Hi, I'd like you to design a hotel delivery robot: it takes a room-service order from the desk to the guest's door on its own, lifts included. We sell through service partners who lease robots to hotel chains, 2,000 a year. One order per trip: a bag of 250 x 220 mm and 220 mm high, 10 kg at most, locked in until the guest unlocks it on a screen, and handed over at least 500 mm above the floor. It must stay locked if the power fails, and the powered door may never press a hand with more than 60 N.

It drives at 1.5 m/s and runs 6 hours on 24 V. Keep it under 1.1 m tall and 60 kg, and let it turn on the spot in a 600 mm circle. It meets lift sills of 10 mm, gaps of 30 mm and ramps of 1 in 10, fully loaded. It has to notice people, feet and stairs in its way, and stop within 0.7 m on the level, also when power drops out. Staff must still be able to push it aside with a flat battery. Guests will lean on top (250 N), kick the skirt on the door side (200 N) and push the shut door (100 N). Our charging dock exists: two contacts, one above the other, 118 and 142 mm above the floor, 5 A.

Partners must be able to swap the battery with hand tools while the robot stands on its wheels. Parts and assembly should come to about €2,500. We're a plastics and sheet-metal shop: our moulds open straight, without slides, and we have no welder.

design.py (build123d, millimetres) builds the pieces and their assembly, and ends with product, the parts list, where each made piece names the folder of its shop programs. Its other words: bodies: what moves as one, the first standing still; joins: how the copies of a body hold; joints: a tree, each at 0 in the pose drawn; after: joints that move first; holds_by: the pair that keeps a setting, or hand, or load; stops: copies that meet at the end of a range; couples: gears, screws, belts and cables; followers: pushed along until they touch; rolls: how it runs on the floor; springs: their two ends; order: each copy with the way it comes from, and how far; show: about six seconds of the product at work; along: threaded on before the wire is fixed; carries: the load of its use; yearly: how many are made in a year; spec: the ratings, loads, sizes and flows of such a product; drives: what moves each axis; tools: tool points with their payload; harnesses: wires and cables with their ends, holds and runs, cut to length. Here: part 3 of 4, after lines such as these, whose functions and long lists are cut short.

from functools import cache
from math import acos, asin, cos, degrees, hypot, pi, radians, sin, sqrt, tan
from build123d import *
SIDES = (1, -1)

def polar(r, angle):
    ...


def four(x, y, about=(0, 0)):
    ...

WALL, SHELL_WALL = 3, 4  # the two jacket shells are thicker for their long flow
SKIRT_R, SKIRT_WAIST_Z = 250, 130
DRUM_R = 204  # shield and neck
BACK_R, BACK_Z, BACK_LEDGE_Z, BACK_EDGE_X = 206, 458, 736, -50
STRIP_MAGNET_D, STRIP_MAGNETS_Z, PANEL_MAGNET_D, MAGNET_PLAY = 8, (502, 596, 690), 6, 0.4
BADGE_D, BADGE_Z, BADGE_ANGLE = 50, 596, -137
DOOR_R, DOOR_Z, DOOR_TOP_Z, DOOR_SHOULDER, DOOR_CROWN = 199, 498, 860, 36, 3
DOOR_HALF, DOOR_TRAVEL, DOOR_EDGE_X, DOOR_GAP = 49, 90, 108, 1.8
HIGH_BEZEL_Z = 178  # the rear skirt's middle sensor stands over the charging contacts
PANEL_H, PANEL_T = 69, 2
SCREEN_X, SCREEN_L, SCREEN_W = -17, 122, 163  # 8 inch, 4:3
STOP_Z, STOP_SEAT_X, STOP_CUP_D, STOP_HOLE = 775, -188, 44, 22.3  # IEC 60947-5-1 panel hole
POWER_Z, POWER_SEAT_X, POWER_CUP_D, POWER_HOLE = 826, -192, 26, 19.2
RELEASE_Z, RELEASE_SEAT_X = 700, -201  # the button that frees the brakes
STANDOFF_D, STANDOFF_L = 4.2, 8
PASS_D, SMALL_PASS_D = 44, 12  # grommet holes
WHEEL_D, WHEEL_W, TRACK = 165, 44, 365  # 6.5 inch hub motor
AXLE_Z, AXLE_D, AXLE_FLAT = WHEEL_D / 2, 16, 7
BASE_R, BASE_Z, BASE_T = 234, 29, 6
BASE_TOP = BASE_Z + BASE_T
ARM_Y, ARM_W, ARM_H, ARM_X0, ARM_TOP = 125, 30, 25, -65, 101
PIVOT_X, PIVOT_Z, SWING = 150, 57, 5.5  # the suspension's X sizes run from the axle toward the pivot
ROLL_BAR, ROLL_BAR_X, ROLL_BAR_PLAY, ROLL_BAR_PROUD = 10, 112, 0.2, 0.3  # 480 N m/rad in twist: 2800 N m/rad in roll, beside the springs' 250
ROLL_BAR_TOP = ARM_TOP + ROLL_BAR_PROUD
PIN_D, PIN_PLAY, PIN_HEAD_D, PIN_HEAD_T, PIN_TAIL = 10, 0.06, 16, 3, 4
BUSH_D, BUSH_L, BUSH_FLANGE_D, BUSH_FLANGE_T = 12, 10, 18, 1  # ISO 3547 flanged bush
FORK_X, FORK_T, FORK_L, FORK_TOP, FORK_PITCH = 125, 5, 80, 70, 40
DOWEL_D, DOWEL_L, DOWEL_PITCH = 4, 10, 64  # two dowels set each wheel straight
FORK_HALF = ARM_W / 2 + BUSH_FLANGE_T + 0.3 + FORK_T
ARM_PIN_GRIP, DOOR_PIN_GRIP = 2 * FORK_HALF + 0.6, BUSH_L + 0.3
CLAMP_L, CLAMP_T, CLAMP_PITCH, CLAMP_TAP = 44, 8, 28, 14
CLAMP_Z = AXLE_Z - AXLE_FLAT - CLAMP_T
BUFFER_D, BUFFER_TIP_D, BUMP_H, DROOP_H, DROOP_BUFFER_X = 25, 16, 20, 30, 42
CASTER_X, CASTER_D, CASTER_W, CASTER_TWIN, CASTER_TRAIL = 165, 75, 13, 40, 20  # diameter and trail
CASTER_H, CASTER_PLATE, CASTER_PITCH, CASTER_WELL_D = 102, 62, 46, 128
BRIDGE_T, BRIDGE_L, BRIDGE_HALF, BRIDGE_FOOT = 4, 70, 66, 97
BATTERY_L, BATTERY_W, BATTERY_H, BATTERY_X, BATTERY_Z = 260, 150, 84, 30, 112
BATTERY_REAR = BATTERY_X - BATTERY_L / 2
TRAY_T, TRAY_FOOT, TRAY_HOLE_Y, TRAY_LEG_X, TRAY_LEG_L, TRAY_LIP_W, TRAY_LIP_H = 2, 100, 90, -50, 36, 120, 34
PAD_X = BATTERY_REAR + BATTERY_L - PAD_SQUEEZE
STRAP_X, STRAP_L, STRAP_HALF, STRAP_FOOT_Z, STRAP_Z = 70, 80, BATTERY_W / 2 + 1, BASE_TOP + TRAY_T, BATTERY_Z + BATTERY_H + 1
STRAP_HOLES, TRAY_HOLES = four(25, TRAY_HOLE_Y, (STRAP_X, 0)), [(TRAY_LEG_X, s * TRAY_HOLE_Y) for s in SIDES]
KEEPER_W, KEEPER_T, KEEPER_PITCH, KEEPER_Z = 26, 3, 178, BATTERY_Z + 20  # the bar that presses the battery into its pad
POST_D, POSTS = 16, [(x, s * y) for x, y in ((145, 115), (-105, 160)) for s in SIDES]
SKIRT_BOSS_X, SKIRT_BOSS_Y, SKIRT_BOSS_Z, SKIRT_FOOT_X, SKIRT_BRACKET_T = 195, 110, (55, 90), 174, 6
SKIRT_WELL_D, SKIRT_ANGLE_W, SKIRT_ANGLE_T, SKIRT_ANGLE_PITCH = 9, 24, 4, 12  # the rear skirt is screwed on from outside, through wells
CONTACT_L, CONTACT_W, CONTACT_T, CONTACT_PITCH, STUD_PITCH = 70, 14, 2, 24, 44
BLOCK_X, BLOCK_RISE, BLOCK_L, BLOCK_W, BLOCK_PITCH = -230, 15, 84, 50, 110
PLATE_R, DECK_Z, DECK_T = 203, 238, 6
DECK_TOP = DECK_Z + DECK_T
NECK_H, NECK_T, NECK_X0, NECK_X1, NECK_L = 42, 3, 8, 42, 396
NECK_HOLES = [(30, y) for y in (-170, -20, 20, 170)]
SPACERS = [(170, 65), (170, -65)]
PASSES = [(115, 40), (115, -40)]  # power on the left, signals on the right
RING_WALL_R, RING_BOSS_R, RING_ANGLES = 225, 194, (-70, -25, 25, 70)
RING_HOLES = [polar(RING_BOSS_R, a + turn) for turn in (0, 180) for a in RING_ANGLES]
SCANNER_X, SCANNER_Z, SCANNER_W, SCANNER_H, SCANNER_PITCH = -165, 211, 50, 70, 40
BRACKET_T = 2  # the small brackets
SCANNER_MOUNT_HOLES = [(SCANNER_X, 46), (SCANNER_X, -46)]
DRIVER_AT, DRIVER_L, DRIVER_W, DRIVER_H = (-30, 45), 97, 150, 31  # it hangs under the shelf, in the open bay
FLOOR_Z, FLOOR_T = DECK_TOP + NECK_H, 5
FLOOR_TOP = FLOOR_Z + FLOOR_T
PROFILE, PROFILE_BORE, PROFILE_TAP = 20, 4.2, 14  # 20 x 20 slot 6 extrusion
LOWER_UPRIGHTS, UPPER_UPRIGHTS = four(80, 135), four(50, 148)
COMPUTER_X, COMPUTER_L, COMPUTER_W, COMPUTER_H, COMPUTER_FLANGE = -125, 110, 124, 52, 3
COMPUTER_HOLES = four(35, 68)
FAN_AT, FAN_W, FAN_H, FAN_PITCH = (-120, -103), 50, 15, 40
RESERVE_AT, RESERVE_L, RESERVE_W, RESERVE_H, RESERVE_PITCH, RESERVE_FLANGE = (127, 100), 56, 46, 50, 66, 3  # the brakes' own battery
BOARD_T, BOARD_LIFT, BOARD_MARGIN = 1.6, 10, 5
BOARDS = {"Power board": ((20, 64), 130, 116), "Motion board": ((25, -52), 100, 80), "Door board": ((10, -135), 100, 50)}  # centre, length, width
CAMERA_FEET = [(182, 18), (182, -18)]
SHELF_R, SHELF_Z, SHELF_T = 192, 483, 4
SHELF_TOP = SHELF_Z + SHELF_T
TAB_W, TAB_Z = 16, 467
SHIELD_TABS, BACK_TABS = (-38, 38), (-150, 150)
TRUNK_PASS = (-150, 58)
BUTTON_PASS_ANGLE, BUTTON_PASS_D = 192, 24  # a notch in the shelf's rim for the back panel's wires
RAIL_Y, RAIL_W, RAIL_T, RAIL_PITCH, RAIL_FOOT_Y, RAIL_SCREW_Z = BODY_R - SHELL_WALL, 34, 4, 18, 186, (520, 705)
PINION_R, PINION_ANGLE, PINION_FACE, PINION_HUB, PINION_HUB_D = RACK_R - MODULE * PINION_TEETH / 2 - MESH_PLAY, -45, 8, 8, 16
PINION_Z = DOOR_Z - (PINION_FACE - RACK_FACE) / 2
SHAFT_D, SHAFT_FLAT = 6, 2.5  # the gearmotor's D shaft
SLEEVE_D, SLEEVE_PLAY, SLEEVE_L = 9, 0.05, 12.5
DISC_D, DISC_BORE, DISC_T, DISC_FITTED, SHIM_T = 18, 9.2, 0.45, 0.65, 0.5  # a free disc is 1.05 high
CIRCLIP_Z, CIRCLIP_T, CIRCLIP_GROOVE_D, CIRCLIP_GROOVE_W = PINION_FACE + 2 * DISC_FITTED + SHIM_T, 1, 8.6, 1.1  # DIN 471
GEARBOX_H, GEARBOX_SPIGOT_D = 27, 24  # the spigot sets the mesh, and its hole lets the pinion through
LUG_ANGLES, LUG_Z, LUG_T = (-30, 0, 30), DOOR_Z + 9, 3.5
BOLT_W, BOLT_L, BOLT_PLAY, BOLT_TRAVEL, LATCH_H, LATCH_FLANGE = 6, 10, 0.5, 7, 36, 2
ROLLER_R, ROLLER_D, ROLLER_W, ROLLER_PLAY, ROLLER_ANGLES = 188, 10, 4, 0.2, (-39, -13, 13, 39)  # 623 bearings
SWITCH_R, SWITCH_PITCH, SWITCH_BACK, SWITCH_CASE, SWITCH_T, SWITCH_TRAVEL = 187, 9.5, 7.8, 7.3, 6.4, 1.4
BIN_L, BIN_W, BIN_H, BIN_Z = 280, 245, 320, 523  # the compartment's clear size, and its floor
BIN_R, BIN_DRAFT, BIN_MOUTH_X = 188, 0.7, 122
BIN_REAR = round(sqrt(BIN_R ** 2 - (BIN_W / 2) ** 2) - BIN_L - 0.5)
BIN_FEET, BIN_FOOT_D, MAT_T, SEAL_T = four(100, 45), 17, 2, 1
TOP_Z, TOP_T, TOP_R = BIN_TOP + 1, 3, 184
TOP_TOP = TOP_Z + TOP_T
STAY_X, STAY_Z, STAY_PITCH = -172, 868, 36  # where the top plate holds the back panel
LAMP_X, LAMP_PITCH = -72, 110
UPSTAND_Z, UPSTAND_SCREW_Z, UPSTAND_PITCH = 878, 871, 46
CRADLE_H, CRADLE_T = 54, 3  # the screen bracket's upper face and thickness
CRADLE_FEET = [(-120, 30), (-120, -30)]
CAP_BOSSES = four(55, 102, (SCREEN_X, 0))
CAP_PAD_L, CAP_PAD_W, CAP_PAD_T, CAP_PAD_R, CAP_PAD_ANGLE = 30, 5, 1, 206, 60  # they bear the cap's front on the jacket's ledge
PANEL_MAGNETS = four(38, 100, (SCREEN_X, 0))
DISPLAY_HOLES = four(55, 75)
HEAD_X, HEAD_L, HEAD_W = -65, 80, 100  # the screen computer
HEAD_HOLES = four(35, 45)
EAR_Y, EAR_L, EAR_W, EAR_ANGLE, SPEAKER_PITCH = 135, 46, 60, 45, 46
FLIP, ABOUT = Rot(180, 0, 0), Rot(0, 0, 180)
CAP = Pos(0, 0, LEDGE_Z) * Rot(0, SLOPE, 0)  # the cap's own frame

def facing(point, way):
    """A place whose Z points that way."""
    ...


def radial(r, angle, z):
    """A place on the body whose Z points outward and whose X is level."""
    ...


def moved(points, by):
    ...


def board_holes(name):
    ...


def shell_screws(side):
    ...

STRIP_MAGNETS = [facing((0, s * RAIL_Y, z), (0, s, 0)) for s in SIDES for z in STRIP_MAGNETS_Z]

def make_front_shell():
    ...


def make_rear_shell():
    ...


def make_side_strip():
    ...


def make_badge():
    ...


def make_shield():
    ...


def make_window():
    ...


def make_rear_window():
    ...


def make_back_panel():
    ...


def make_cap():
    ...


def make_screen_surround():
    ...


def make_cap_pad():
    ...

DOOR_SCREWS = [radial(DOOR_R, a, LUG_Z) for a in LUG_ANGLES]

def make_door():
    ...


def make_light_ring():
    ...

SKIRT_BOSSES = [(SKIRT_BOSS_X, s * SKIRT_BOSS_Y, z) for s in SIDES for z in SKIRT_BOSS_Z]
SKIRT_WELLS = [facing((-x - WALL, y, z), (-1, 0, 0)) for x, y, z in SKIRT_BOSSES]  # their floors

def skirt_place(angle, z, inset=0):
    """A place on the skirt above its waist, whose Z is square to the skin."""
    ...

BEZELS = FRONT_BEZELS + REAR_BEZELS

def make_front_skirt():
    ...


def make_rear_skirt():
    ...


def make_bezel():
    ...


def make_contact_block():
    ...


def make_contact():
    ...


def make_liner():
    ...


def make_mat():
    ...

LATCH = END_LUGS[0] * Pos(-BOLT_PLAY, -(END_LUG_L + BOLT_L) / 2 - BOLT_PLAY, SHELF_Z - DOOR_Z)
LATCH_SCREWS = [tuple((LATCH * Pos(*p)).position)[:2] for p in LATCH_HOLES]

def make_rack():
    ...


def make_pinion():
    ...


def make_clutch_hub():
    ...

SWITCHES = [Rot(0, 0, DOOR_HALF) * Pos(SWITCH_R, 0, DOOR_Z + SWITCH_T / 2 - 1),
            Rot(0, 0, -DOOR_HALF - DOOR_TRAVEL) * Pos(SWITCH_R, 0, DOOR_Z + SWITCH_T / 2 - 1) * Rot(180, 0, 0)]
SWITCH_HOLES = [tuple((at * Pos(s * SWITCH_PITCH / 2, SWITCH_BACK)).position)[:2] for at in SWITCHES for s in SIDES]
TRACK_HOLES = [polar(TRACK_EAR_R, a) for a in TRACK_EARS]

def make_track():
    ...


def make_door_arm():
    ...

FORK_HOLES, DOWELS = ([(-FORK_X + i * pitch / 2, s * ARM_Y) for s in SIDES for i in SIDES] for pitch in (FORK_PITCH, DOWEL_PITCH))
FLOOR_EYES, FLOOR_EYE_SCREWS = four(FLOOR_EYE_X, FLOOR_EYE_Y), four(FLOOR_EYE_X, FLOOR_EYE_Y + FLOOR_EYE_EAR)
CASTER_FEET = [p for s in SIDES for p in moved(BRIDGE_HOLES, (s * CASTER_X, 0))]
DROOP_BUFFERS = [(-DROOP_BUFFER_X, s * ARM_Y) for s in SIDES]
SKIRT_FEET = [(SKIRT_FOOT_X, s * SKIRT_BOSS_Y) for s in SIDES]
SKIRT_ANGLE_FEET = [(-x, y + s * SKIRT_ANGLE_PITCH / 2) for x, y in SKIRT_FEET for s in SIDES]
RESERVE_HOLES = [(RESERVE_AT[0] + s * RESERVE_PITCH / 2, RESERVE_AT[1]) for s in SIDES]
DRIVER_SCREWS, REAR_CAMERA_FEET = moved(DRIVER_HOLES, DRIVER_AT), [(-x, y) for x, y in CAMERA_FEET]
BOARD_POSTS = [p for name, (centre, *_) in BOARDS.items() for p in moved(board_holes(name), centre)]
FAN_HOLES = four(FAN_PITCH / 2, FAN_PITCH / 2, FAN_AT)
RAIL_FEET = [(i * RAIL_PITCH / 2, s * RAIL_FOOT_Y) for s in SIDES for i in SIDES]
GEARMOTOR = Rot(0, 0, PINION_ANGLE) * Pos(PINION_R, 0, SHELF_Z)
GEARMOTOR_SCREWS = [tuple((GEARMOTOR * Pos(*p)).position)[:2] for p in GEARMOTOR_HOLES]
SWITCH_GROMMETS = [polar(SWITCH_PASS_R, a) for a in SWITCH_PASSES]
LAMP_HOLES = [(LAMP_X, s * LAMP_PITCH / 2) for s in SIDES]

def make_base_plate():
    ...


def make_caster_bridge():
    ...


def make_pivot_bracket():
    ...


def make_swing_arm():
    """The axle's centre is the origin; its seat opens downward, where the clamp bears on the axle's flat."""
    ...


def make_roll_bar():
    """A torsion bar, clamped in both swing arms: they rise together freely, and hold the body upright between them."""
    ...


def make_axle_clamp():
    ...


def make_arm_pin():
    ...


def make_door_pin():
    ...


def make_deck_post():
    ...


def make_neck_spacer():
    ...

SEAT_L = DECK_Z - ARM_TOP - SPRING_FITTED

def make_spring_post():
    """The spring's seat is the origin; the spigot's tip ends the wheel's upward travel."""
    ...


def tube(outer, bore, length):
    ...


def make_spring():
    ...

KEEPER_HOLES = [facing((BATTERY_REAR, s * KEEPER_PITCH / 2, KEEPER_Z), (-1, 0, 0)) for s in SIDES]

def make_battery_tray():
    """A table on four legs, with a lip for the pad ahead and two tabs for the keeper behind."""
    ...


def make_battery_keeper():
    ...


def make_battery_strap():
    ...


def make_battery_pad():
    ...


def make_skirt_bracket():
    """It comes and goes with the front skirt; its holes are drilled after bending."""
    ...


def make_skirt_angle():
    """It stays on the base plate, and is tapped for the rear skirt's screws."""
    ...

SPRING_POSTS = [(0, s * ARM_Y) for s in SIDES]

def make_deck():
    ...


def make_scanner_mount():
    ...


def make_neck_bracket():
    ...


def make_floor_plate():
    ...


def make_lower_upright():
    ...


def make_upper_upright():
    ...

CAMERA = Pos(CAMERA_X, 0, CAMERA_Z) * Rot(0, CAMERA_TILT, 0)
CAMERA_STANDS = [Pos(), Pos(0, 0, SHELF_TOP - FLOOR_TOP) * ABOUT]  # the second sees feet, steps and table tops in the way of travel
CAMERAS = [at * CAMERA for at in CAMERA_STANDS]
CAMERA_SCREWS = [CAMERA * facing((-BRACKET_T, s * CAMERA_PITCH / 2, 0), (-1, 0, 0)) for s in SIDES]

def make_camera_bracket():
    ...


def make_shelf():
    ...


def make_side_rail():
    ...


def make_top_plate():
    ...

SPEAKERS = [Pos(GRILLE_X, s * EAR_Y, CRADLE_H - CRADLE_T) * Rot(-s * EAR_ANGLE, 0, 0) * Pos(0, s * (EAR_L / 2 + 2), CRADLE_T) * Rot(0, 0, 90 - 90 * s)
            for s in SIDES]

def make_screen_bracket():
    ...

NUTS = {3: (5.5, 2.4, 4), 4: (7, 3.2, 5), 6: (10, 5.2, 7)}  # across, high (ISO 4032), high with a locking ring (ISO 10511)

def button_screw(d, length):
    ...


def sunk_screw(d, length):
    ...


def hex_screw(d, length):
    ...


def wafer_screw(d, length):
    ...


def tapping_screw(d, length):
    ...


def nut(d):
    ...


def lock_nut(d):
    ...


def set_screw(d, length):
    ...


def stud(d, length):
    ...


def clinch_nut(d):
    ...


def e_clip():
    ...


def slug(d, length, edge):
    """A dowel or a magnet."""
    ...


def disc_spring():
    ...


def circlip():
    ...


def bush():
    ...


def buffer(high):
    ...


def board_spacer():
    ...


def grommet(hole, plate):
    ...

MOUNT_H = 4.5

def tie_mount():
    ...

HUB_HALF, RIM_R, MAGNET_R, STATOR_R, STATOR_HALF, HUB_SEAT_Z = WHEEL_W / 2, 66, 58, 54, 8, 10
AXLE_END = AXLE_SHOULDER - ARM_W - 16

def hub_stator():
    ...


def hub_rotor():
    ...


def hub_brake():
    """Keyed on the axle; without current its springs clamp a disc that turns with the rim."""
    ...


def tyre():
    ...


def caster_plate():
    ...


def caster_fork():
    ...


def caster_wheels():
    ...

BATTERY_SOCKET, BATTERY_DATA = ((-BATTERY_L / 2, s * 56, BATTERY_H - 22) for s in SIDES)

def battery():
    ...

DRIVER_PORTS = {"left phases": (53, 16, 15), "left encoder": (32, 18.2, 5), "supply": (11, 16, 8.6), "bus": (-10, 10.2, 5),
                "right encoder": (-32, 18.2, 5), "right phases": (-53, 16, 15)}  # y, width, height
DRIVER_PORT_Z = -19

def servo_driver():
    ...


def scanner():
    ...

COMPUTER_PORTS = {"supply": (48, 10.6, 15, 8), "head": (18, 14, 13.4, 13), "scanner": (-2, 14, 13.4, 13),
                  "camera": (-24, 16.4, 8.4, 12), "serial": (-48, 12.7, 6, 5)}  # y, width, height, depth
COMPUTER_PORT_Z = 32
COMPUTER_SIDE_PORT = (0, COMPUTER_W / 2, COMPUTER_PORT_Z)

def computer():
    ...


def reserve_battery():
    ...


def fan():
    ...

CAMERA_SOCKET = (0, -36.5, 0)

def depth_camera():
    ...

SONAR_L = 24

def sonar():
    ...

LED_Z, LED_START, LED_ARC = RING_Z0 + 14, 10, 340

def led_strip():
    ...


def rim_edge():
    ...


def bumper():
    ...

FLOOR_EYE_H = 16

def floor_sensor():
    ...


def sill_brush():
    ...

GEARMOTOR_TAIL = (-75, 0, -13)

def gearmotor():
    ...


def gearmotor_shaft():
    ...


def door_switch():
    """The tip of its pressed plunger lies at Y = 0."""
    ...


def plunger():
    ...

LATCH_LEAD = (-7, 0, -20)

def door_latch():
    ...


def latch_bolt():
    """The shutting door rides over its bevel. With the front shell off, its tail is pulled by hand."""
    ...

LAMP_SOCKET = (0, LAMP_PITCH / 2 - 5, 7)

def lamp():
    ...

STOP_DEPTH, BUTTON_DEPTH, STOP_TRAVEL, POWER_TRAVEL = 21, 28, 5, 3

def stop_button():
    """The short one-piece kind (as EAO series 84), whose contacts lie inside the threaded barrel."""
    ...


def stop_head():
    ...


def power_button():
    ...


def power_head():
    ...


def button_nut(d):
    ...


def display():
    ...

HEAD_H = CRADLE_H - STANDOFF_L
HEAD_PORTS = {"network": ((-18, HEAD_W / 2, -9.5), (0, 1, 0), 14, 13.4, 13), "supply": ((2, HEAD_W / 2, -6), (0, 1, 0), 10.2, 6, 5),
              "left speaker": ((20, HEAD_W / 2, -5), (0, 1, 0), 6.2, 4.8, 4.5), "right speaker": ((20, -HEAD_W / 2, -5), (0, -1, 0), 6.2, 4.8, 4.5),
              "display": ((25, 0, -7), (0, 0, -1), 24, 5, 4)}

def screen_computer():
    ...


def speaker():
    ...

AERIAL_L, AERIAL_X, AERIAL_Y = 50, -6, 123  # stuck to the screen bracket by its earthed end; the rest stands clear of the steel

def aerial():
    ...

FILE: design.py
# ================================================================ circuit boards
def bare_board(name):
    _, length, width = BOARDS[name]
    with BuildPart() as board:
        with BuildSketch():
            RectangleRounded(length, width, 3)
            with Locations(*board_holes(name)):
                Circle(3.2 / 2, mode=Mode.SUBTRACT)
        extrude(amount=BOARD_T)
    return board.part


def make_power_board():
    return bare_board("Power board")


def make_motion_board():
    return bare_board("Motion board")


def make_door_board():
    return bare_board("Door board")


# ================================================================ places
def above(points, z):
    return [Pos(x, y, z) for x, y in points]


def below(points, z):
    return [Pos(x, y, z) * FLIP for x, y in points]


def copies(places, piece):
    return [place * piece for place in places]


HUBS = [Plane((0, s * TRACK / 2, AXLE_Z), x_dir=(0, 0, -1), z_dir=(0, s, 0)).location for s in SIDES]
ARM_BUSHES = [facing((-PIVOT_X, s * ARM_Y + i * (ARM_W / 2 + BUSH_FLANGE_T), PIVOT_Z), (0, -i, 0)) for s in SIDES for i in SIDES]
ARM_CLIPS = [Plane((-PIVOT_X, s * (ARM_Y + FORK_HALF - ARM_PIN_GRIP), PIVOT_Z), x_dir=(0, 0, -1), z_dir=(0, -s, 0)).location for s in SIDES]
CASTERS = [Pos(s * CASTER_X, 0) * ABOUT for s in SIDES]
BATTERY, DRIVER = Pos(BATTERY_X, 0, BATTERY_Z), Pos(*DRIVER_AT, SHELF_Z)
CASTER_BOLTS = [p for s in SIDES for p in four(CASTER_PITCH / 2, CASTER_PITCH / 2, (s * CASTER_X, 0))]
CLAMP_HOLES = [(i * CLAMP_PITCH / 2, s * ARM_Y) for s in SIDES for i in SIDES]
FLOOR_SENSORS = [Pos(x, y, BASE_TOP) * Rot(0, 0, 0 if y > 0 else 180) for x, y in FLOOR_EYES]
CHARGER = radial(-BLOCK_X, 180, SKIRT_WAIST_Z)
STUDS = [CHARGER * Pos(i * STUD_PITCH / 2, j * CONTACT_PITCH / 2, BLOCK_RISE) * FLIP for j in SIDES for i in SIDES]
LUG_GAP = 0.8  # a ring terminal lies between two nuts
STOP, POWER = facing((STOP_SEAT_X, 0, STOP_Z), (-1, 0, 0)), facing((POWER_SEAT_X, 0, POWER_Z), (-1, 0, 0))
RELEASE = facing((RELEASE_SEAT_X, 0, RELEASE_Z), (-1, 0, 0))
PINION = GEARMOTOR * Pos(0, 0, PINION_Z - SHELF_Z)
HEAD = CAP * Pos(HEAD_X, 0, HEAD_H)
AERIALS = [CAP * Pos(AERIAL_X, s * AERIAL_Y, CRADLE_H) for s in SIDES]
CAP_PADS = [CAP * Rot(0, 0, s * CAP_PAD_ANGLE) * Pos(CAP_PAD_R, 0) for s in SIDES]
SPEAKER_HOLES = [CAP * at * Pos(s * SPEAKER_PITCH / 2, 0) for at in SPEAKERS for s in SIDES]
BOARD_Z = FLOOR_TOP + BOARD_LIFT


def on_liner(y, z):
    lean = tan(radians(BIN_DRAFT))
    return "Liner-1", Plane((BIN_REAR - WALL - (z - BIN_Z) * lean, y, z), x_dir=(-lean, 0, 1), z_dir=(-1, 0, -lean))


def on_back(angle, z):
    """The mount's foam pad takes up the panel's curve."""
    return "Back panel-1", Plane((*polar(BACK_R - WALL - 0.18, angle), z), x_dir=(0, 0, -1), z_dir=(*polar(-1, angle), 0))


def on_skirt(end, angle):
    return f"{end} skirt-1", Plane(skirt_place(angle, HIGH_BEZEL_Z, WALL + 0.25) * FLIP)


def under_deck(x, y, angle=0):
    return "Deck-1", Plane((x, y, DECK_Z), x_dir=(*polar(1, angle), 0), z_dir=(0, 0, -1))


def under_shelf(x, y, angle=0):
    return "Shelf-1", Plane((x, y, SHELF_Z), x_dir=(*polar(1, angle), 0), z_dir=(0, 0, -1))


def on_flank(copy, x, y, z, out):
    return copy, Plane((x, y, z), x_dir=(1, 0, 0), z_dir=(0, out, 0))


FLANKS = [("left", 1, 1), ("right", 2, -1)]
# Adhesive cable tie mounts: what each sticks to, and its place; the cable runs along its X
MOUNTS = {
    **{f"{flank} {name}": place for flank, k, s in FLANKS for name, place in (
        ("arm", on_flank(f"Swing arm-{k}", 55, s * (ARM_Y - ARM_W / 2), ARM_TOP - 11, -s)),
        ("strap", on_flank("Battery strap-1", STRAP_X + 28, s * (STRAP_HALF + TRAY_T), 182, s)),
        ("driver", under_shelf(85, DRIVER_AT[1] + s * 42)),
        ("rear leg", on_flank("Battery tray-1", TRAY_LEG_X, s * BATTERY_W / 2, 55, s)),
        ("front leg", on_flank("Battery strap-1", STRAP_X, s * (STRAP_HALF + TRAY_T), 55, s)),
        ("bridge", ("Caster bridge-1", Plane((CASTER_X + 22, s * 46, CASTER_H + BRIDGE_T), x_dir=(0, -1, 0), z_dir=(0, 0, 1)))))},
    "front plug": under_deck(143, -80, 125), "rear plug": under_deck(-135, -108, 45), "gauge": under_deck(-80, -62), "rear sensors": under_deck(5, -50),
    "scanner data": under_deck(-40, -10), "scanner supply": under_deck(-40, 12), "battery": under_deck(-100, 88), "battery ahead": under_deck(5, 70),
    "front skirt": on_skirt("Front", 18), "rear skirt": on_skirt("Rear", 162),
    "shut switch": under_shelf(52, 122, -90), "open switch": under_shelf(-120, -45), "switches": under_shelf(15, -65, -90),
    "camera": under_shelf(80, -20), "latch": under_shelf(155, 20, -90),
    "door motor": ("Lower upright-2", Plane((LOWER_UPRIGHTS[1][0] - PROFILE / 2, LOWER_UPRIGHTS[1][1], 392), x_dir=(0, 0, -1), z_dir=(-1, 0, 0))),
    "trunk bay": ("Servo driver-1", Plane((-60, 58, SHELF_Z - DRIVER_H), x_dir=(-1, 0, 0), z_dir=(0, 0, -1))),
    "trunk top": ("Top plate-1", Plane((-122, 78, TOP_TOP), x_dir=(1, 0, 0), z_dir=(0, 0, 1))),
    "rear camera": on_liner(40, 548), "trunk low": on_liner(58, 570), "trunk high": on_liner(62, 710),
    "network low": on_liner(79, 570), "network middle": on_liner(84, 680), "network high": on_liner(85, 790),
    "buttons top": on_back(203, 715), "buttons high": on_back(203, 620), "buttons low": on_back(BUTTON_PASS_ANGLE, 510),
}

if __name__ == "__main__":
    assembly = Compound(children=[
        Pos(0, 0, BASE_Z) * make_base_plate(),  # Base plate-1
        Pos(0, 0, BASE_Z) * rim_edge(),  # Safety edge-1
        *copies(FLOOR_SENSORS, floor_sensor()),  # Floor sensor
        *copies(above(FLOOR_EYE_SCREWS, BASE_TOP + 2), button_screw(3, 8)),  # Floor sensor screw
        *copies(above(POSTS, BASE_TOP), make_deck_post()),  # Deck post
        *copies(below(POSTS, BASE_Z) + above(POSTS, DECK_TOP), button_screw(6, 16)),  # Post screw
        *copies(CASTERS, make_caster_bridge()),  # Caster bridge
        *copies(above(CASTER_FEET, BASE_TOP + BRIDGE_T), button_screw(6, 10)),  # Bridge screw
        *copies(CASTERS, caster_plate()),  # Caster plate
        *copies(CASTERS, caster_fork()),  # Caster fork
        *copies([at * Pos(-CASTER_TRAIL, 0, CASTER_D / 2) * Rot(90, 0, 0) for at in CASTERS], caster_wheels()),  # Caster wheels
        *copies(above(CASTER_BOLTS, CASTER_H + BRIDGE_T), button_screw(6, 16)),  # Caster screw
        *copies(below(CASTER_BOLTS, CASTER_H - 3), lock_nut(6)),  # Caster nut
        *copies([Pos(-FORK_X, s * ARM_Y) * ABOUT for s in SIDES], make_pivot_bracket()),  # Pivot bracket
        *copies(above(DOWELS, BASE_TOP + FORK_T - DOWEL_L), slug(DOWEL_D, DOWEL_L, 0.4)),  # Pivot bracket dowel
        *copies(above(FORK_HOLES, BASE_TOP + FORK_T), button_screw(6, 12)),  # Pivot bracket screw
        *copies([at * ABOUT for at in above(SPRING_POSTS, AXLE_Z)], make_swing_arm()),  # Swing arm
        *copies(ARM_BUSHES + [Pos(0, 0, TOP_TOP + PIN_HEAD_T)], bush()),  # Bush
        *copies([facing((-PIVOT_X, s * (ARM_Y + FORK_HALF), PIVOT_Z), (0, -s, 0)) for s in SIDES], make_arm_pin()),  # Arm pin
        *copies(ARM_CLIPS + [Pos(0, 0, TOP_TOP + PIN_HEAD_T + DOOR_PIN_GRIP)], e_clip()),  # Pin clip
        *copies(HUBS, hub_stator()),  # Hub stator
        *copies(HUBS, hub_rotor()),  # Hub rotor
        *copies(HUBS, hub_brake()),  # Hub brake
        *copies([at * Pos(0, 0, z) for at in HUBS for z in (HUB_SEAT_Z, -HUB_SEAT_Z - 7)], tube(30, 17, 7)),  # Hub bearing
        *copies(HUBS, tyre()),  # Tyre
        Pos(-ROLL_BAR_X, 0, ROLL_BAR_TOP - ROLL_BAR / 2) * make_roll_bar(),  # Anti-roll bar-1
        *copies(above(SPRING_POSTS, CLAMP_Z) + above(moved(SPRING_POSTS, (-ROLL_BAR_X, 0)), ROLL_BAR_TOP), make_axle_clamp()),  # Axle clamp
        *copies(below(CLAMP_HOLES, CLAMP_Z) + above(moved(CLAMP_HOLES, (-ROLL_BAR_X, 0)), ROLL_BAR_TOP + CLAMP_T), button_screw(6, 20)),  # Clamp screw
        *copies(above(SPRING_POSTS, ARM_TOP), buffer(BUMP_H)),  # Bump buffer
        *copies(above(DROOP_BUFFERS, BASE_TOP), buffer(DROOP_H)),  # Droop buffer
        *copies(above(SPRING_POSTS, ARM_TOP), make_spring()),  # Spring
        *copies(above(SPRING_POSTS, DECK_Z - SEAT_L), make_spring_post()),  # Spring post
        *copies(above(SPRING_POSTS, DECK_TOP), button_screw(6, 16)),  # Spring post screw
        Pos() * make_battery_tray(),  # Battery tray-1
        *copies(above(TRAY_HOLES, BASE_TOP + TRAY_T), button_screw(5, 8)),  # Tray screw
        BATTERY * battery(),  # Battery-1

        radial(PAD_X, 0, KEEPER_Z) * make_battery_pad(),  # Battery pad-1
        Pos(STRAP_X, 0) * make_battery_strap(),  # Battery strap-1
        *copies(above(STRAP_HOLES, STRAP_FOOT_Z + TRAY_T), button_screw(5, 10)),  # Strap screw
        radial(-BATTERY_REAR, 180, KEEPER_Z) * make_battery_keeper(),  # Battery keeper-1
        *copies([at * Pos(0, 0, -TRAY_T) * FLIP for at in KEEPER_HOLES], clinch_nut(6)),  # Keeper nut
        *copies([at * Pos(0, 0, KEEPER_T) for at in KEEPER_HOLES], button_screw(6, 12)),  # Keeper screw
        Pos(0, 0, DECK_Z) * make_deck(),  # Deck-1
        DRIVER * servo_driver(),  # Servo driver-1
        *copies(below(DRIVER_SCREWS, SHELF_Z - 4), button_screw(4, 8)),  # Driver screw
        Pos(SCANNER_X, 0, SCANNER_Z) * scanner(),  # Laser scanner-1
        Pos(SCANNER_X, 0) * make_scanner_mount(),  # Scanner mount-1
        *copies(below([(SCANNER_X, s * SCANNER_PITCH / 2) for s in SIDES], SCANNER_Z - BRACKET_T), button_screw(3, 6)),  # Scanner screw
        *copies(below(SCANNER_MOUNT_HOLES, DECK_Z - BRACKET_T), button_screw(4, 8)),  # Scanner mount screw
        *copies([Pos(), Rot(0, 0, 180)], make_light_ring()),  # Light ring
        *copies(above(RING_HOLES, DECK_TOP), tapping_screw(3.5, 16)),  # Ring screw
        Pos() * led_strip(),  # LED strip-1
        Pos(0, 0, DECK_TOP) * make_neck_bracket(),  # Neck bracket-1
        *copies(above(NECK_HOLES, DECK_TOP + NECK_T) + below(NECK_HOLES, FLOOR_Z - NECK_T), clinch_nut(6)),  # Neck nut
        *copies(above(SPACERS, DECK_TOP), make_neck_spacer()),  # Neck spacer
        *copies(below(NECK_HOLES + SPACERS, DECK_Z) + above(NECK_HOLES + SPACERS, FLOOR_TOP), button_screw(6, 16)),  # Neck screw
        *copies(above(PASSES, DECK_Z), grommet(PASS_D, DECK_T)),  # Deck grommet
        Pos(0, 0, FLOOR_Z) * make_floor_plate(),  # Floor plate-1
        *copies(above(PASSES, FLOOR_Z), grommet(PASS_D, FLOOR_T)),  # Floor grommet
        *copies(above(LOWER_UPRIGHTS, FLOOR_TOP), make_lower_upright()),  # Lower upright
        *copies(below(LOWER_UPRIGHTS, FLOOR_Z), button_screw(5, 16)),  # Floor screw
        *copies(above(LOWER_UPRIGHTS, SHELF_TOP) + below(UPPER_UPRIGHTS, SHELF_Z) + above(UPPER_UPRIGHTS, TOP_TOP), button_screw(5, 12)),  # Upright screw
        Pos(COMPUTER_X, 0, FLOOR_TOP) * computer(),  # Computer-1
        *copies(above(moved(COMPUTER_HOLES, (COMPUTER_X, 0)), FLOOR_TOP + COMPUTER_FLANGE), button_screw(4, 8)),  # Computer screw
        Pos(*FAN_AT, FLOOR_TOP) * fan(),  # Fan-1
        *copies(above(FAN_HOLES, FLOOR_TOP + FAN_H), button_screw(3, 20)),  # Fan screw
        *copies(above(BOARD_POSTS, FLOOR_TOP), board_spacer()),  # Board spacer
        Pos(*BOARDS["Power board"][0], BOARD_Z) * make_power_board(),  # Power board-1
        Pos(*BOARDS["Motion board"][0], BOARD_Z) * make_motion_board(),  # Motion board-1
        Pos(*BOARDS["Door board"][0], BOARD_Z) * make_door_board(),  # Door board-1
        *copies(above(BOARD_POSTS, BOARD_Z + BOARD_T), button_screw(3, 6)),  # Board screw
        Pos(*RESERVE_AT, FLOOR_TOP) * reserve_battery(),  # Release battery-1
        *copies(above(RESERVE_HOLES, FLOOR_TOP + RESERVE_FLANGE), button_screw(4, 8)),  # Release battery screw
        *copies(CAMERA_STANDS, make_camera_bracket()),  # Camera bracket
        *copies(above(CAMERA_FEET, FLOOR_TOP + BRACKET_T) + above(REAR_CAMERA_FEET, SHELF_TOP + BRACKET_T), button_screw(4, 6)),  # Camera bracket screw
        *copies(CAMERAS, depth_camera()),  # Depth camera
        *copies([stand * at for stand in CAMERA_STANDS for at in CAMERA_SCREWS], button_screw(3, 5)),  # Camera screw
        Pos() * make_shelf(),  # Shelf-1
        Pos(*TRUNK_PASS, SHELF_Z) * grommet(PASS_D, SHELF_T),  # Trunk grommet-1
        *copies(above(SWITCH_GROMMETS, SHELF_Z), grommet(SMALL_PASS_D, SHELF_T)),  # Small grommet
        *copies([Pos(), Rot(0, 0, 180)], make_side_rail()),  # Side rail
        *copies(below(RAIL_FEET, SHELF_Z - RAIL_T), button_screw(4, 8)),  # Rail screw
        Pos() * make_track(),  # Door track-1
        *copies(above(TRACK_HOLES, SHELF_TOP + WALL), button_screw(4, 8)),  # Track screw
        *copies(SWITCHES, door_switch()),  # Door switch
        *copies([SWITCHES[0], SWITCHES[1] * Pos(0, -SWITCH_TRAVEL)], plunger()),  # Door switch plunger
        *copies(above(SWITCH_HOLES, DOOR_Z - 1 + SWITCH_T), tapping_screw(2.2, 13)),  # Switch screw
        LATCH * door_latch(),  # Door latch-1
        LATCH * latch_bolt(),  # Latch bolt-1
        *copies(below(LATCH_SCREWS, SHELF_Z - LATCH_FLANGE), button_screw(3, 6)),  # Latch screw
        GEARMOTOR * gearmotor(),  # Door motor-1
        GEARMOTOR * gearmotor_shaft(),  # Door motor shaft-1
        *copies(below(GEARMOTOR_SCREWS, SHELF_Z - GEARBOX_H), button_screw(3, 30)),  # Door motor screw
        PINION * make_pinion(),  # Pinion-1
        PINION * make_clutch_hub(),  # Clutch hub-1
        *copies([PINION * Pos(0, 0, PINION_FACE), PINION * Pos(0, 0, PINION_FACE + 2 * DISC_FITTED) * FLIP], disc_spring()),  # Clutch spring
        PINION * Pos(0, 0, CIRCLIP_Z - SHIM_T) * tube(15, SLEEVE_D + 0.1, SHIM_T),  # Clutch shim-1
        PINION * Pos(0, 0, CIRCLIP_Z) * circlip(),  # Clutch circlip-1
        PINION * facing((-SHAFT_FLAT - 5, 0, -PINION_HUB / 2), (-1, 0, 0)) * set_screw(4, 5),  # Pinion screw-1
        *copies(above(UPPER_UPRIGHTS, SHELF_TOP), make_upper_upright()),  # Upper upright
        Pos() * make_liner(),  # Liner-1
        *copies(above(BIN_FEET, SHELF_TOP + WALL), tube(7, 4.5, SEAL_T)),  # Liner washer
        *copies(above(BIN_FEET, SHELF_TOP + WALL + SEAL_T), button_screw(4, 8)),  # Liner screw
        Pos(0, 0, BIN_Z) * make_mat(),  # Mat-1
        Pos() * sill_brush(),  # Sill brush-1
        Pos() * make_top_plate(),  # Top plate-1
        Pos(LAMP_X, 0, TOP_TOP) * lamp(),  # Lamp-1
        *copies(above(LAMP_HOLES, TOP_TOP + 2), button_screw(3, 5)),  # Lamp screw
        Pos(0, 0, TOP_TOP + PIN_HEAD_T) * make_door_pin(),  # Door pin-1
        Pos(0, 0, TOP_Z) * FLIP * button_screw(5, 8),  # Door pin screw-1
        Pos() * make_door(),  # Door-1
        Pos() * make_rack(),  # Door rack-1
        *copies(DOOR_SCREWS, wafer_screw(3, 12)),  # Rack screw
        *copies([radial(DOOR_R - WALL - LUG_T - 0.04, a, LUG_Z) * FLIP for a in LUG_ANGLES], lock_nut(3)),  # Rack nut
        *copies(below([polar(ROLLER_R, a) for a in ROLLER_ANGLES], DOOR_Z - 0.5), tube(ROLLER_D, 3, ROLLER_W)),  # Door roller
        *copies(below([polar(ROLLER_R, a) for a in ROLLER_ANGLES], DOOR_Z - 0.5 - ROLLER_W), tapping_screw(2.9, 13)),  # Roller screw
        Pos() * make_door_arm(),  # Door arm-1
        *copies([facing((DOOR_EDGE_X + WALL, s * UPSTAND_PITCH / 2, UPSTAND_SCREW_Z), (1, 0, 0)) for s in SIDES], button_screw(3, 6)),  # Door arm screw
        Pos() * make_shield(),  # Shield-1
        Pos() * make_window(),  # Camera window-1
        Pos() * make_back_panel(),  # Back panel-1
        ABOUT * make_rear_window(),  # Rear window-1
        *copies([radial(DRUM_R, a, TAB_Z) for a in SHIELD_TABS] + [radial(BACK_R, a, TAB_Z) for a in BACK_TABS], button_screw(4, 8)),  # Panel screw
        *copies([facing((STAY_X + TOP_T, s * STAY_PITCH / 2, STAY_Z), (1, 0, 0)) for s in SIDES], tapping_screw(3.5, 13)),  # Stay screw
        STOP * stop_button(),  # Stop button-1
        STOP * stop_head(),  # Stop button head-1
        STOP * Pos(0, 0, -WALL) * FLIP * button_nut(22),  # Stop button nut-1
        POWER * power_button(),  # Power button-1
        POWER * power_head(),  # Power button head-1
        POWER * Pos(0, 0, -WALL) * FLIP * button_nut(19),  # Power button nut-1
        RELEASE * power_button(),  # Release button-1
        RELEASE * power_head(),  # Release button head-1
        RELEASE * Pos(0, 0, -WALL) * FLIP * button_nut(19),  # Release button nut-1
        Pos() * make_front_skirt(),  # Front skirt-1
        Pos() * make_rear_skirt(),  # Rear skirt-1
        Pos() * bumper(),  # Bumper-1
        *copies([Pos(0, s * SKIRT_BOSS_Y) for s in SIDES], make_skirt_bracket()),  # Skirt bracket
        *copies([facing((x - SKIRT_BRACKET_T, y, z), (-1, 0, 0)) for x, y, z in SKIRT_BOSSES], tapping_screw(4.2, 16)),  # Skirt screw
        *copies(below(SKIRT_FEET, BASE_Z), hex_screw(4, 10)),  # Skirt bracket screw
        *copies([Pos(0, s * SKIRT_BOSS_Y) * ABOUT for s in SIDES], make_skirt_angle()),  # Skirt angle
        *copies(above(SKIRT_ANGLE_FEET, BASE_TOP + SKIRT_ANGLE_T), button_screw(4, 10)),  # Skirt angle screw
        *copies(SKIRT_WELLS, button_screw(4, 8)),  # Rear skirt screw
        *copies(BEZELS, make_bezel()),  # Bezel
        *copies(BEZELS, sonar()),  # Range sensor
        CHARGER * make_contact_block(),  # Contact block-1
        *copies([CHARGER * Pos(s * BLOCK_PITCH / 2, 0, -WALL) * FLIP for s in SIDES], tapping_screw(3.5, 13)),  # Contact block screw
        *copies([CHARGER * Pos(0, s * CONTACT_PITCH / 2, BLOCK_RISE) for s in SIDES], make_contact()),  # Charging bar
        *copies([at * Pos(0, 0, -CONTACT_T) for at in STUDS], stud(4, 15)),  # Contact stud
        *copies([at * Pos(0, 0, WALL) for at in STUDS] + [at * Pos(0, 0, WALL + NUTS[4][1] + LUG_GAP) for at in STUDS[::2]], nut(4)),  # Contact nut
        Pos() * make_front_shell(),  # Front shell-1
        Pos() * make_rear_shell(),  # Rear shell-1
        *copies(shell_screws(1) + shell_screws(-1), sunk_screw(3, 8)),  # Shell screw
        *copies([Pos(), Rot(0, 0, 180)], make_side_strip()),  # Side strip
        *copies(STRIP_MAGNETS, slug(STRIP_MAGNET_D, SHELL_WALL, 0.2)),  # Strip magnet
        Pos(0, 0, BADGE_Z) * Rot(0, 0, BADGE_ANGLE) * make_badge(),  # Badge-1
        CAP * make_cap(),  # Cap-1
        *copies(CAP_PADS, make_cap_pad()),  # Cap pad
        CAP * Pos(0, 0, PANEL_H - PANEL_T) * make_screen_surround(),  # Screen surround-1
        *copies([CAP * at for at in above(PANEL_MAGNETS, CRADLE_H)], slug(PANEL_MAGNET_D, PANEL_H - PANEL_T - CRADLE_H, 0.2)),  # Surround magnet
        CAP * Pos(SCREEN_X, 0) * display(),  # Touchscreen-1
        CAP * make_screen_bracket(),  # Screen bracket-1
        *copies([CAP * at for at in below(moved(DISPLAY_HOLES, (SCREEN_X, 0)), CRADLE_H - CRADLE_T)], button_screw(3, 8)),  # Touchscreen screw
        *copies([CAP * at for at in above(CAP_BOSSES, PANEL_H - PANEL_T)], sunk_screw(3, 16)),  # Cap screw
        *copies([CAP * at for at in below(moved(HEAD_HOLES, (HEAD_X, 0)), CRADLE_H)], tube(STANDOFF_D, 3, STANDOFF_L)),  # Standoff
        HEAD * screen_computer(),  # Screen computer-1
        *copies([HEAD * at for at in below(HEAD_HOLES, -BOARD_T)], button_screw(3, 6)),  # Screen computer screw
        *copies([CAP * at for at in SPEAKERS], speaker()),  # Speaker
        *copies([at * Pos(0, 0, 2) for at in SPEAKER_HOLES], button_screw(3, 5)),  # Speaker screw
        *copies(AERIALS, aerial()),  # Aerial
        *copies(above(CRADLE_FEET, TOP_Z), stud(4, 12)),  # Head stud
        *copies(above(CRADLE_FEET, TOP_TOP + CRADLE_T), lock_nut(4)),  # Head nut
        *copies([plane.location for _, plane in MOUNTS.values()], tie_mount()),  # Tie mount
    ])


# ================================================================ wiring
# Rails:  MAIN   24 V 25 A, from the battery through F1; the charging bars feed it with 5 A through F3 and D1
#         DRIVE  24 V 20 A, from MAIN through relay K1, which closes only once RUN has charged the driver through R2; D6 leads braking current back
#         +24V   24 V 5 A, from MAIN through F2 and the power button
#         RUN    24 V 1.2 A, from +24V through the stop button's first contact, for K1's coil, the brakes and the door
#         BRAKE+ 24 V 0.7 A, from RUN, or from STANDBY while the release button is held to push the robot by hand
#         STANDBY 24 V 0.7 A, from F2 or, with a flat pack or a blown fuse, from the release battery: 50 minutes of pushing; R14 tops it up on the dock
#         LIGHTS 24 V 1.1 A, from +24V through the door board's resettable fuse, for ring, lamp, fan and latch
#         +12V   12 V 3 A and +5V, 5 V 3 A, from the power board's converters
#         SENSOR 5 V 0.5 A, from +5V through the motion board's resettable fuse
# The stop button, the power button and any loss of supply drop K1 and let the springs apply both brakes. The stop button's second contact takes
# ENABLE from the servo driver by a wire of its own. The motion board reads RUN, ENABLE and DRIVE, and won't start again if one of them stayed live.
# Hub motors and their encoders: servo driver (Left motor, Right motor), fed by Drive supply and led over CAN by the motion board
# Hub brakes: power board (Left motor, Right motor), switched by the motion board (Safety link), which also reads the charging bars' voltage there
# Range sensors, floor sensors, safety edge, bumper, and the battery's gauge and thermistor: motion board (Floor sensors, Front sensors, Rear sensors, and the skirts' tails)
# Laser scanner, depth cameras: computer (Scanner supply, Scanner data, Camera, Rear camera)
# Door motor and its encoder, latch, end switches, light ring, fan, lamp: door board (Door motor, Door switches, Light ring, Fan, Trunk)
# Stop, power and release buttons: power board (Buttons). Touchscreen, speakers, aerials: screen computer, fed by Trunk and led over Network
ABOVE, UNDER, AHEAD, BEHIND, LEFT, RIGHT = (0, 0, 1), (0, 0, -1), (1, 0, 0), (-1, 0, 0), (0, 1, 0), (0, -1, 0)
# The steps after which it is wired: the open base; the deck on the bench; the bay before and after the shelf; the body, with all covers off; the battery
BASE, DECK, BAY, SHELF, BODY, LIVE = "Strap screw-1", "LED strip-1", "Camera screw-1", "Upright screw-1", "Door arm screw-1", "Keeper screw-1"


def spot(place, point=(0, 0, 0)):
    return list((place * Pos(*point)).position)


def way_of(place, way=ABOVE):
    return list((place * Pos(*way)).position - place.position)


def mount(name):
    return f"Tie mount-{list(MOUNTS).index(name) + 1}"


def tie(name, bundle):
    place = MOUNTS[name][1].location
    return {"tie": mount(name), "at": spot(place, (0, 0, MOUNT_H + bundle / 2 + 0.1)), "along": way_of(place, AHEAD)}


def fork_at(point, way):
    return {"at": point, "along": list(way)}


def header(board, ref, after=BAY, **more):
    return {"board": f"{board} board-1", "ref": ref, "after": after, **more}


def terminal(on, by, place, point, out, row=LEFT, **more):
    return {"on": on, "by": by, "at": spot(place, point), "out": way_of(place, out), "row": way_of(place, row), **more}


def driver_end(port, by, **more):
    return terminal("Servo driver-1", by, DRIVER, (DRIVER_L / 2, DRIVER_PORTS[port][0], DRIVER_PORT_Z), AHEAD, after=SHELF, **more)


def computer_end(port, by, **more):
    return terminal("Computer-1", by, Pos(COMPUTER_X, 0, FLOOR_TOP), (COMPUTER_L / 2, COMPUTER_PORTS[port][0], COMPUTER_PORT_Z), AHEAD, **more)


def head_end(port, by, row=AHEAD, **more):
    return terminal("Screen computer-1", by, HEAD, *HEAD_PORTS[port][:2], row, **more)


def scanner_end(y):
    return terminal("Laser scanner-1", "lead", Pos(SCANNER_X, 0, SCANNER_Z), (SCANNER_W / 2, y, 7), AHEAD)


def through_neck(x, y):
    return [[x, y, DECK_Z], [x, y, FLOOR_TOP]]


def straight(size, amps, *nets):
    """Wires from pin to like pin between the ends a and b; each net comes with its colour."""
    return [[net.split()[0], f"a.{k}", f"b.{k}", f"{size} {net.split()[1]}", amps] for k, net in enumerate(nets, 1)]


def link(name, after, a, b, via, cover=None, **more):
    """A harness with two ends."""
    run = ["a", *via, "b"]
    return {"name": name, "after": after, "ends": {"a": a, "b": b}, "runs": [{"via": run, "cover": cover} if cover else run], **more}


def ready_made(kind, d):
    return [{"kind": kind, "d": d, "from": "a", "to": "b"}]


ENCODER = ["5V red", "0V black", "HALL_U yellow", "HALL_V green", "HALL_W blue", "A white", "B grey", "NTC brown"]


def motor_harness(flank, k, s):
    axle_end = Pos(0, s * (TRACK / 2 + AXLE_END + 7), AXLE_Z)
    x, y, riser, drop = (105, 42, 430, 205) if s > 0 else (119, 29, 490, 190)
    return {"name": f"{flank.capitalize()} motor", "after": BASE,
            "ends": {"a": terminal(f"Hub stator-{k}", "lead", axle_end, (AXLE_D / 2, 0, 0), AHEAD, pitch=0.5),
                     "b": driver_end(f"{flank} phases", "pluggable 5.08 3", keyed="coding pegs"),
                     "encoder": driver_end(f"{flank} encoder", "JST PH 8", keyed="reaches its own side only"),
                     "brake": header("Power", f"J{9 + k}", SHELF, keyed="the two are wired alike")},
            "holds": {name: tie(f"{flank} {name}", 8) for name in ("arm", "strap", "driver")},
            "runs": [{"via": ["a", 50, "arm", 205, [105, s * 97, 92], [135, s * 91, 138], "strap", riser, [66, s * 82, 190], [52, s * 56, 212], [x - 30, y - 4, 212],
                              *through_neck(x, y), [x + 4, y + s * 8, 345], [126, DRIVER_AT[1] + s * 34, 440], "driver"], "cover": "braid"},
                     ["driver", 65, "b"], ["driver", 70, "encoder"],
                     {"via": ["driver", drop, [55, DRIVER_AT[1] + s * 36, 445], "brake"], "cover": "twisted"}],
            "wires": [*straight("AWG16 silicone", 10, *[f"{flank}_{net}" for net in ("U yellow", "V green", "W blue")]),
                      *[[f"{flank}_{net.split()[0]}", f"a.{pin + 3}", f"encoder.{pin}", f"AWG28 flex {net.split()[1]}", 0.05]
                        for pin, net in enumerate(ENCODER, 1)],
                      ["BRAKE+", "a.12", "brake.1", "AWG24 flex orange", 0.33], ["BRAKE-", "a.13", "brake.2", "AWG24 flex violet", 0.33]]}


def cap_harnesses(flank, k, s):
    in_cap = lambda x, y, z: spot(CAP, (x, s * y, z))
    return [link(f"{flank.capitalize()} speaker", "Speaker screw-3", terminal(f"Speaker-{k}", "lead", CAP * SPEAKERS[k - 1], (s * 15, -10, 6), (s, 0, 0)),
                 head_end(f"{flank} speaker", "JST PH 2"),
                 [125, in_cap(-24, 140, 46), in_cap(-40, 90, 42)], "twisted", wires=straight("AWG26", 0.5, f"{flank}_SPK+ red", f"{flank}_SPK- black")),
            link(f"{flank.capitalize()} aerial", "Speaker screw-3", terminal(f"Aerial-{k}", "lead", AERIALS[k - 1], (0, 0, 0), UNDER),
                 terminal("Screen computer-1", "U.FL", HEAD, (36, s * 25, -BOARD_T), UNDER, exit=way_of(HEAD, AHEAD)),
                 [125, in_cap(-6, 105, 40), in_cap(-5, 45, 42)], cables=ready_made("coax 1.13", 1.13))]


def sonar_end(k):
    return terminal(f"Range sensor-{k}", "JST PH 4", BEZELS[k - 1], (0, 0, -SONAR_L), UNDER, AHEAD, keyed="label")


def floor_end(k):
    return terminal(f"Floor sensor-{k}", "JST PH 3", FLOOR_SENSORS[k - 1], (0, 0, FLOOR_EYE_H), ABOVE, keyed="label")


def sonar_nets(k):
    return ["SENSOR red", f"TRIG{k} yellow", f"ECHO{k} white", "GND black"]


def floor_nets(k):
    return ["SENSOR red", f"FLOOR{k} green", "GND black"]


def gathered(housing, **ends):
    """Signal wires from the pins of several ends, in turn, to the pins of one plug."""
    pins = [(f"{end}.{pin}", *net.split()) for end, nets in ends.items() for pin, net in enumerate(nets, 1)]
    return [[net, start, f"{housing}.{k}", f"AWG26 {colour}", 0.02] for k, (start, net, colour) in enumerate(pins, 1)]


def sleeved(*runs):
    return [{"via": via, "cover": "sleeve"} for via in runs]


SONARS = {"front": (1, 2, 3), "rear": (4, 5, 6)}
SONAR_NETS = {end: {f"sonar{k}": sonar_nets(k) for k in numbers} for end, numbers in SONARS.items()}
BUMPER_NETS, BUMPER_PLUG = ["BUMPER brown", "GND black"], [-210, -48, 118]
# Each skirt parts at one plug near the rim, under the light ring; its loop lets it stand on the floor, 260 off, while that is plugged
SKIRT_PLUGS = {"front": ("Micro-Fit 2x6", [182, -50, 165]), "rear": ("Micro-Fit 2x8", [-176, -80, 165])}


def skirt_plug(end, out, mate):
    by, at = SKIRT_PLUGS[end]
    return {"by": by, "at": at, "out": list(out), "row": list(ABOVE), "mates": f"{end.capitalize()} {mate}.plug"}


HARNESSES = [
    *[motor_harness(*flank) for flank in FLANKS],
    link("Drive supply", SHELF, driver_end("supply", "XT60", keyed="female"), header("Power", "J2", SHELF, keyed="male"),
         [175, [65, 58, 450], [76, 90, 375]], wires=straight("AWG12 silicone", 20, "GND black", "DRIVE red")),
    link("Battery lead", DECK, terminal("Battery-1", "XT60", BATTERY, BATTERY_SOCKET, BEHIND, keyed="male", after=LIVE), header("Power", "J1", keyed="female"),
         [130, [-142, 62, 182], [-146, 82, 218], "tie", 112, "ahead", 310, [90, 58, 218], *through_neck(116, 52), [108, 60, 345], [85, 72, 358]],
         holds={"tie": tie("battery", 8), "ahead": tie("battery ahead", 8)}, wires=straight("AWG12 silicone", 22, "GND black", "BAT red")),
    link("Scanner supply", DECK, scanner_end(12), header("Power", "J6"),
         [108, "tie", 355, [60, 16, 228], [92, 25, 225], *through_neck(107, 30), [95, 27, 328], [40, 32, 338]], "twisted",
         holds={"tie": tie("scanner supply", 3)}, wires=straight("AWG22", 0.2, "+24V brown", "GND blue")),
    link("Scanner data", DECK, scanner_end(-10), computer_end("scanner", "RJ45", keyed="blue boot", after=BAY),
         [108, "tie", 425, [80, -25, 218], *through_neck(110, -30), [92, -18, 335], [30, -2, 328]],
         holds={"tie": tie("scanner data", 4)}, cables=ready_made("Cat6 slim patch cable", 4)),
    link("CAN", SHELF, driver_end("bus", "JST PH 4", keyed="yellow housing"), header("Motion", "J3", SHELF, keyed="yellow housing"),
         [200, [45, 30, 450], [52, -32, 365]], "twisted", wires=straight("AWG26", 0.1, "CANH yellow", "CANL green", "GND black", "ENABLE orange")),
    link("Light ring", DECK, terminal("LED strip-1", "lead", Rot(0, 0, LED_START), (RING_WALL_R + 1.4, 0, LED_Z), (0.2, -1, 0), ABOVE), header("Door", "J5"),
         [450, [231, 12, 210], [222, -5, 198], [150, -40, 218], *through_neck(122, -41), [108, -85, 340], [45, -148, 350]], "sleeve",
         wires=straight("AWG22", 0.4, "LIGHTS white", "RED red", "GREEN green", "BLUE blue")),
    link("Computer supply", BAY, header("Power", "J5"), computer_end("supply", "pluggable 5.08 2"), [80, [-18, 51, 342], [-42, 48, 326]],
         wires=straight("AWG20", 1, "+24V red", "GND black")),
    link("Logic supply", BAY, header("Power", "J8"), header("Motion", "J1"), [135, [2, 0, 362]],
         wires=straight("AWG20", 1, "+24V red", "RUN orange", "+5V violet", "GND black")),
    link("Safety link", BAY, header("Power", "J9"), header("Motion", "J10"), [70, [18, -3, 335]],
         wires=straight("AWG26", 0.02, "ENABLE orange", "DRIVE_SENSE white", "CHARGE_SENSE grey", "RELAY_ON yellow", "BRAKE_OFF green")),
    link("Serial", BAY, header("Motion", "J2"), computer_end("serial", "JST XH 4"), [70, [-30, -54, 332]],
         wires=straight("AWG26", 0.1, "GND black", "PC_TX yellow", "PC_RX white")),
    link("Door link", BAY, header("Motion", "J5"), header("Door", "J1"), [70, [5, -101, 338]],
         wires=straight("AWG22", 1, "+24V red", "RUN orange", "GND black", "DOOR_TX yellow", "DOOR_RX white")),
    link("Fan", BAY, terminal("Fan-1", "lead", Pos(*FAN_AT, FLOOR_TOP), (FAN_W / 2, 0, 10), AHEAD), header("Door", "J6"),
         [100, [-68, -108, 310], [-44, -128, 332]],
         wires=straight("AWG26", 0.1, "LIGHTS red", "FAN black")),
    link("Camera", SHELF, terminal("Depth camera-1", "USB-C", CAMERA, CAMERA_SOCKET, BEHIND), computer_end("camera", "USB-A"),
         [80, "tie", 235, [30, -24, 436], [-5, -22, 340]],
         holds={"tie": tie("camera", 4)}, cables=ready_made("USB cable", 4)),
    link("Rear camera", "Camera screw-3", terminal("Depth camera-2", "USB-C", CAMERAS[1], CAMERA_SOCKET, BEHIND, exit=way_of(CAMERAS[1], UNDER)),
         terminal("Computer-1", "USB-A", Pos(COMPUTER_X, 0, FLOOR_TOP), COMPUTER_SIDE_PORT, LEFT, AHEAD, after=BODY),
         [92, "tie", 293, [-150, 46, SHELF_Z], [-145, 85, 425], [-128, 128, 355]],
         holds={"tie": {**tie("rear camera", 4), "after": BODY}}, cables=ready_made("USB cable", 4)),
    {"name": "Door motor", "after": BODY,
     "ends": {"a": terminal("Door motor-1", "JST PH 6", GEARMOTOR, GEARMOTOR_TAIL, BEHIND), "b": header("Door", "J2", BODY),
              "latch": terminal("Door latch-1", "lead", LATCH, LATCH_LEAD, BEHIND), "coil": header("Door", "J7", BODY)},
     "holds": {"tie": tie("door motor", 5), "latch tie": tie("latch", 3)},
     "runs": sleeved(["a", 150, [48, -56, 455], [60, -120, 425], "tie", 85, "b"], ["latch", 120, [128, 95, 468], "latch tie", 230, [140, -50, 455], [70, -115, 425], "tie"],
                     ["tie", 95, "coil"]),
     "wires": [*straight("AWG24", 0.5, "M1 red", "M2 white", "+3V3 blue", "GND black", "ENC_A yellow", "ENC_B green"),
               ["LIGHTS", "latch.1", "coil.1", "AWG24 orange", 0.2], ["LATCH", "latch.2", "coil.2", "AWG24 violet", 0.2]]},
    {"name": "Door switches", "after": BODY,
     "ends": {"board": header("Door", "J3", BODY),
              **{name: terminal(f"Door switch-{k + 1}", "spade 2.8", SWITCHES[k], (-4, SWITCH_BACK + 3, 0), LEFT, AHEAD, pitch=8)
                 for k, name in enumerate(("shut", "open"))}},
     "holds": {"shut tie": tie("shut switch", 2), "open tie": tie("open switch", 2), "fork": tie("switches", 2.4)},
     "runs": [["shut", 120, [*polar(184, 64), 500], [*SWITCH_GROMMETS[0], SHELF_TOP], [58, 158, 468], "shut tie", 205, [48, 0, 478], "fork"],
              {"via": ["fork", 195, [20, -105, 440], "board"], "cover": "sleeve"},
              ["open", 125, [*polar(184, -154), 500], [*SWITCH_GROMMETS[1], SHELF_TOP], [-158, -60, 468], "open tie", 155, [-10, -42, 475], "fork"]],
     "wires": [["SHUT", "shut.1", "board.1", "AWG26 white", 0.01], ["GND", "shut.2", "board.2", "AWG26 black", 0.01],
               ["OPEN", "open.1", "board.3", "AWG26 yellow", 0.01], ["GND", "open.2", "board.4", "AWG26 black", 0.01]]},

    {"name": "Trunk", "after": BODY,
     "ends": {"supply": header("Power", "J7", BODY), "light": header("Door", "J4", BODY), "head": head_end("supply", "JST XH 3"),
              "lamp": terminal("Lamp-1", "JST PH 2", Pos(LAMP_X, 0, TOP_TOP), LAMP_SOCKET, LEFT, AHEAD)},
     "holds": {name: tie(f"trunk {name}", 4) for name in ("bay", "low", "high", "top")},
     "runs": [["supply", 185, [-10, 85, 410], "bay"], ["light", 310, [0, -130, 380], [-20, 20, 430], "bay"],
              {"via": ["bay", 210, [-140, 58, 456], [-151, 58, 500], "low", 143, "high", 180, [-156, 72, 840], "top"], "cover": "braid"},
              ["top", 70, [-82, 76, 857], "lamp"], ["top", 172, [-70, 90, 866], [-30, 100, 880], [-45, 75, 900], "head"]],
     "wires": [["+12V", "supply.1", "head.1", "AWG22 yellow", 1], ["GND", "supply.2", "head.2", "AWG22 black", 1],
               ["LIGHTS", "light.1", "lamp.1", "AWG24 red", 0.1], ["LAMP", "light.2", "lamp.2", "AWG24 white", 0.1]]},
    {"name": "Buttons", "after": mount("buttons low"),  # wired on the bench; the back panel comes and goes with one plug
     "ends": {"board": header("Power", "J4", "Stay screw-1"),
              "stop": terminal("Stop button-1", "solder", Pos(STOP_SEAT_X, 0, STOP_Z), (STOP_DEPTH - 3, 0, -10), UNDER, pitch=3),
              "power": terminal("Power button-1", "solder", Pos(POWER_SEAT_X, 0, POWER_Z), (BUTTON_DEPTH - 6, -8.5, 0), RIGHT, AHEAD, pitch=6),
              "release": terminal("Release button-1", "solder", Pos(RELEASE_SEAT_X, 0, RELEASE_Z), (BUTTON_DEPTH - 6, 0, -8.5), UNDER, AHEAD, pitch=6)},
     "holds": {name: tie(f"buttons {name}", 6.5) for name in ("top", "high", "low")},
     "runs": [["power", 150, [-170, -45, 808], "top"], ["stop", 115, [-170, -20, 745], [-174, -52, 752], "top"], ["release", 120, [-179, -50, 668], "high"],
              {"via": ["top", 98, "high", 125, "low", 360, [-180, -32, 440], [-90, 70, 385], [-35, 110, 370], "board"], "cover": "braid"}],
     "wires": [["AUX", "board.1", "power.1", "AWG20 red", 3.5], ["+24V", "board.2", "power.2", "AWG20 brown", 3.5],
               ["+24V", "board.3", "stop.1", "AWG22 brown", 1.2], ["RUN", "board.4", "stop.2", "AWG22 orange", 1.2],
               ["STANDBY", "board.5", "release.1", "AWG22 red", 0.7], ["RELEASE", "board.6", "release.2", "AWG22 violet", 0.7],
               ["+24V", "board.7", "stop.3", "AWG22 brown", 0.02], ["STOP2", "board.8", "stop.4", "AWG22 yellow", 0.02]]},
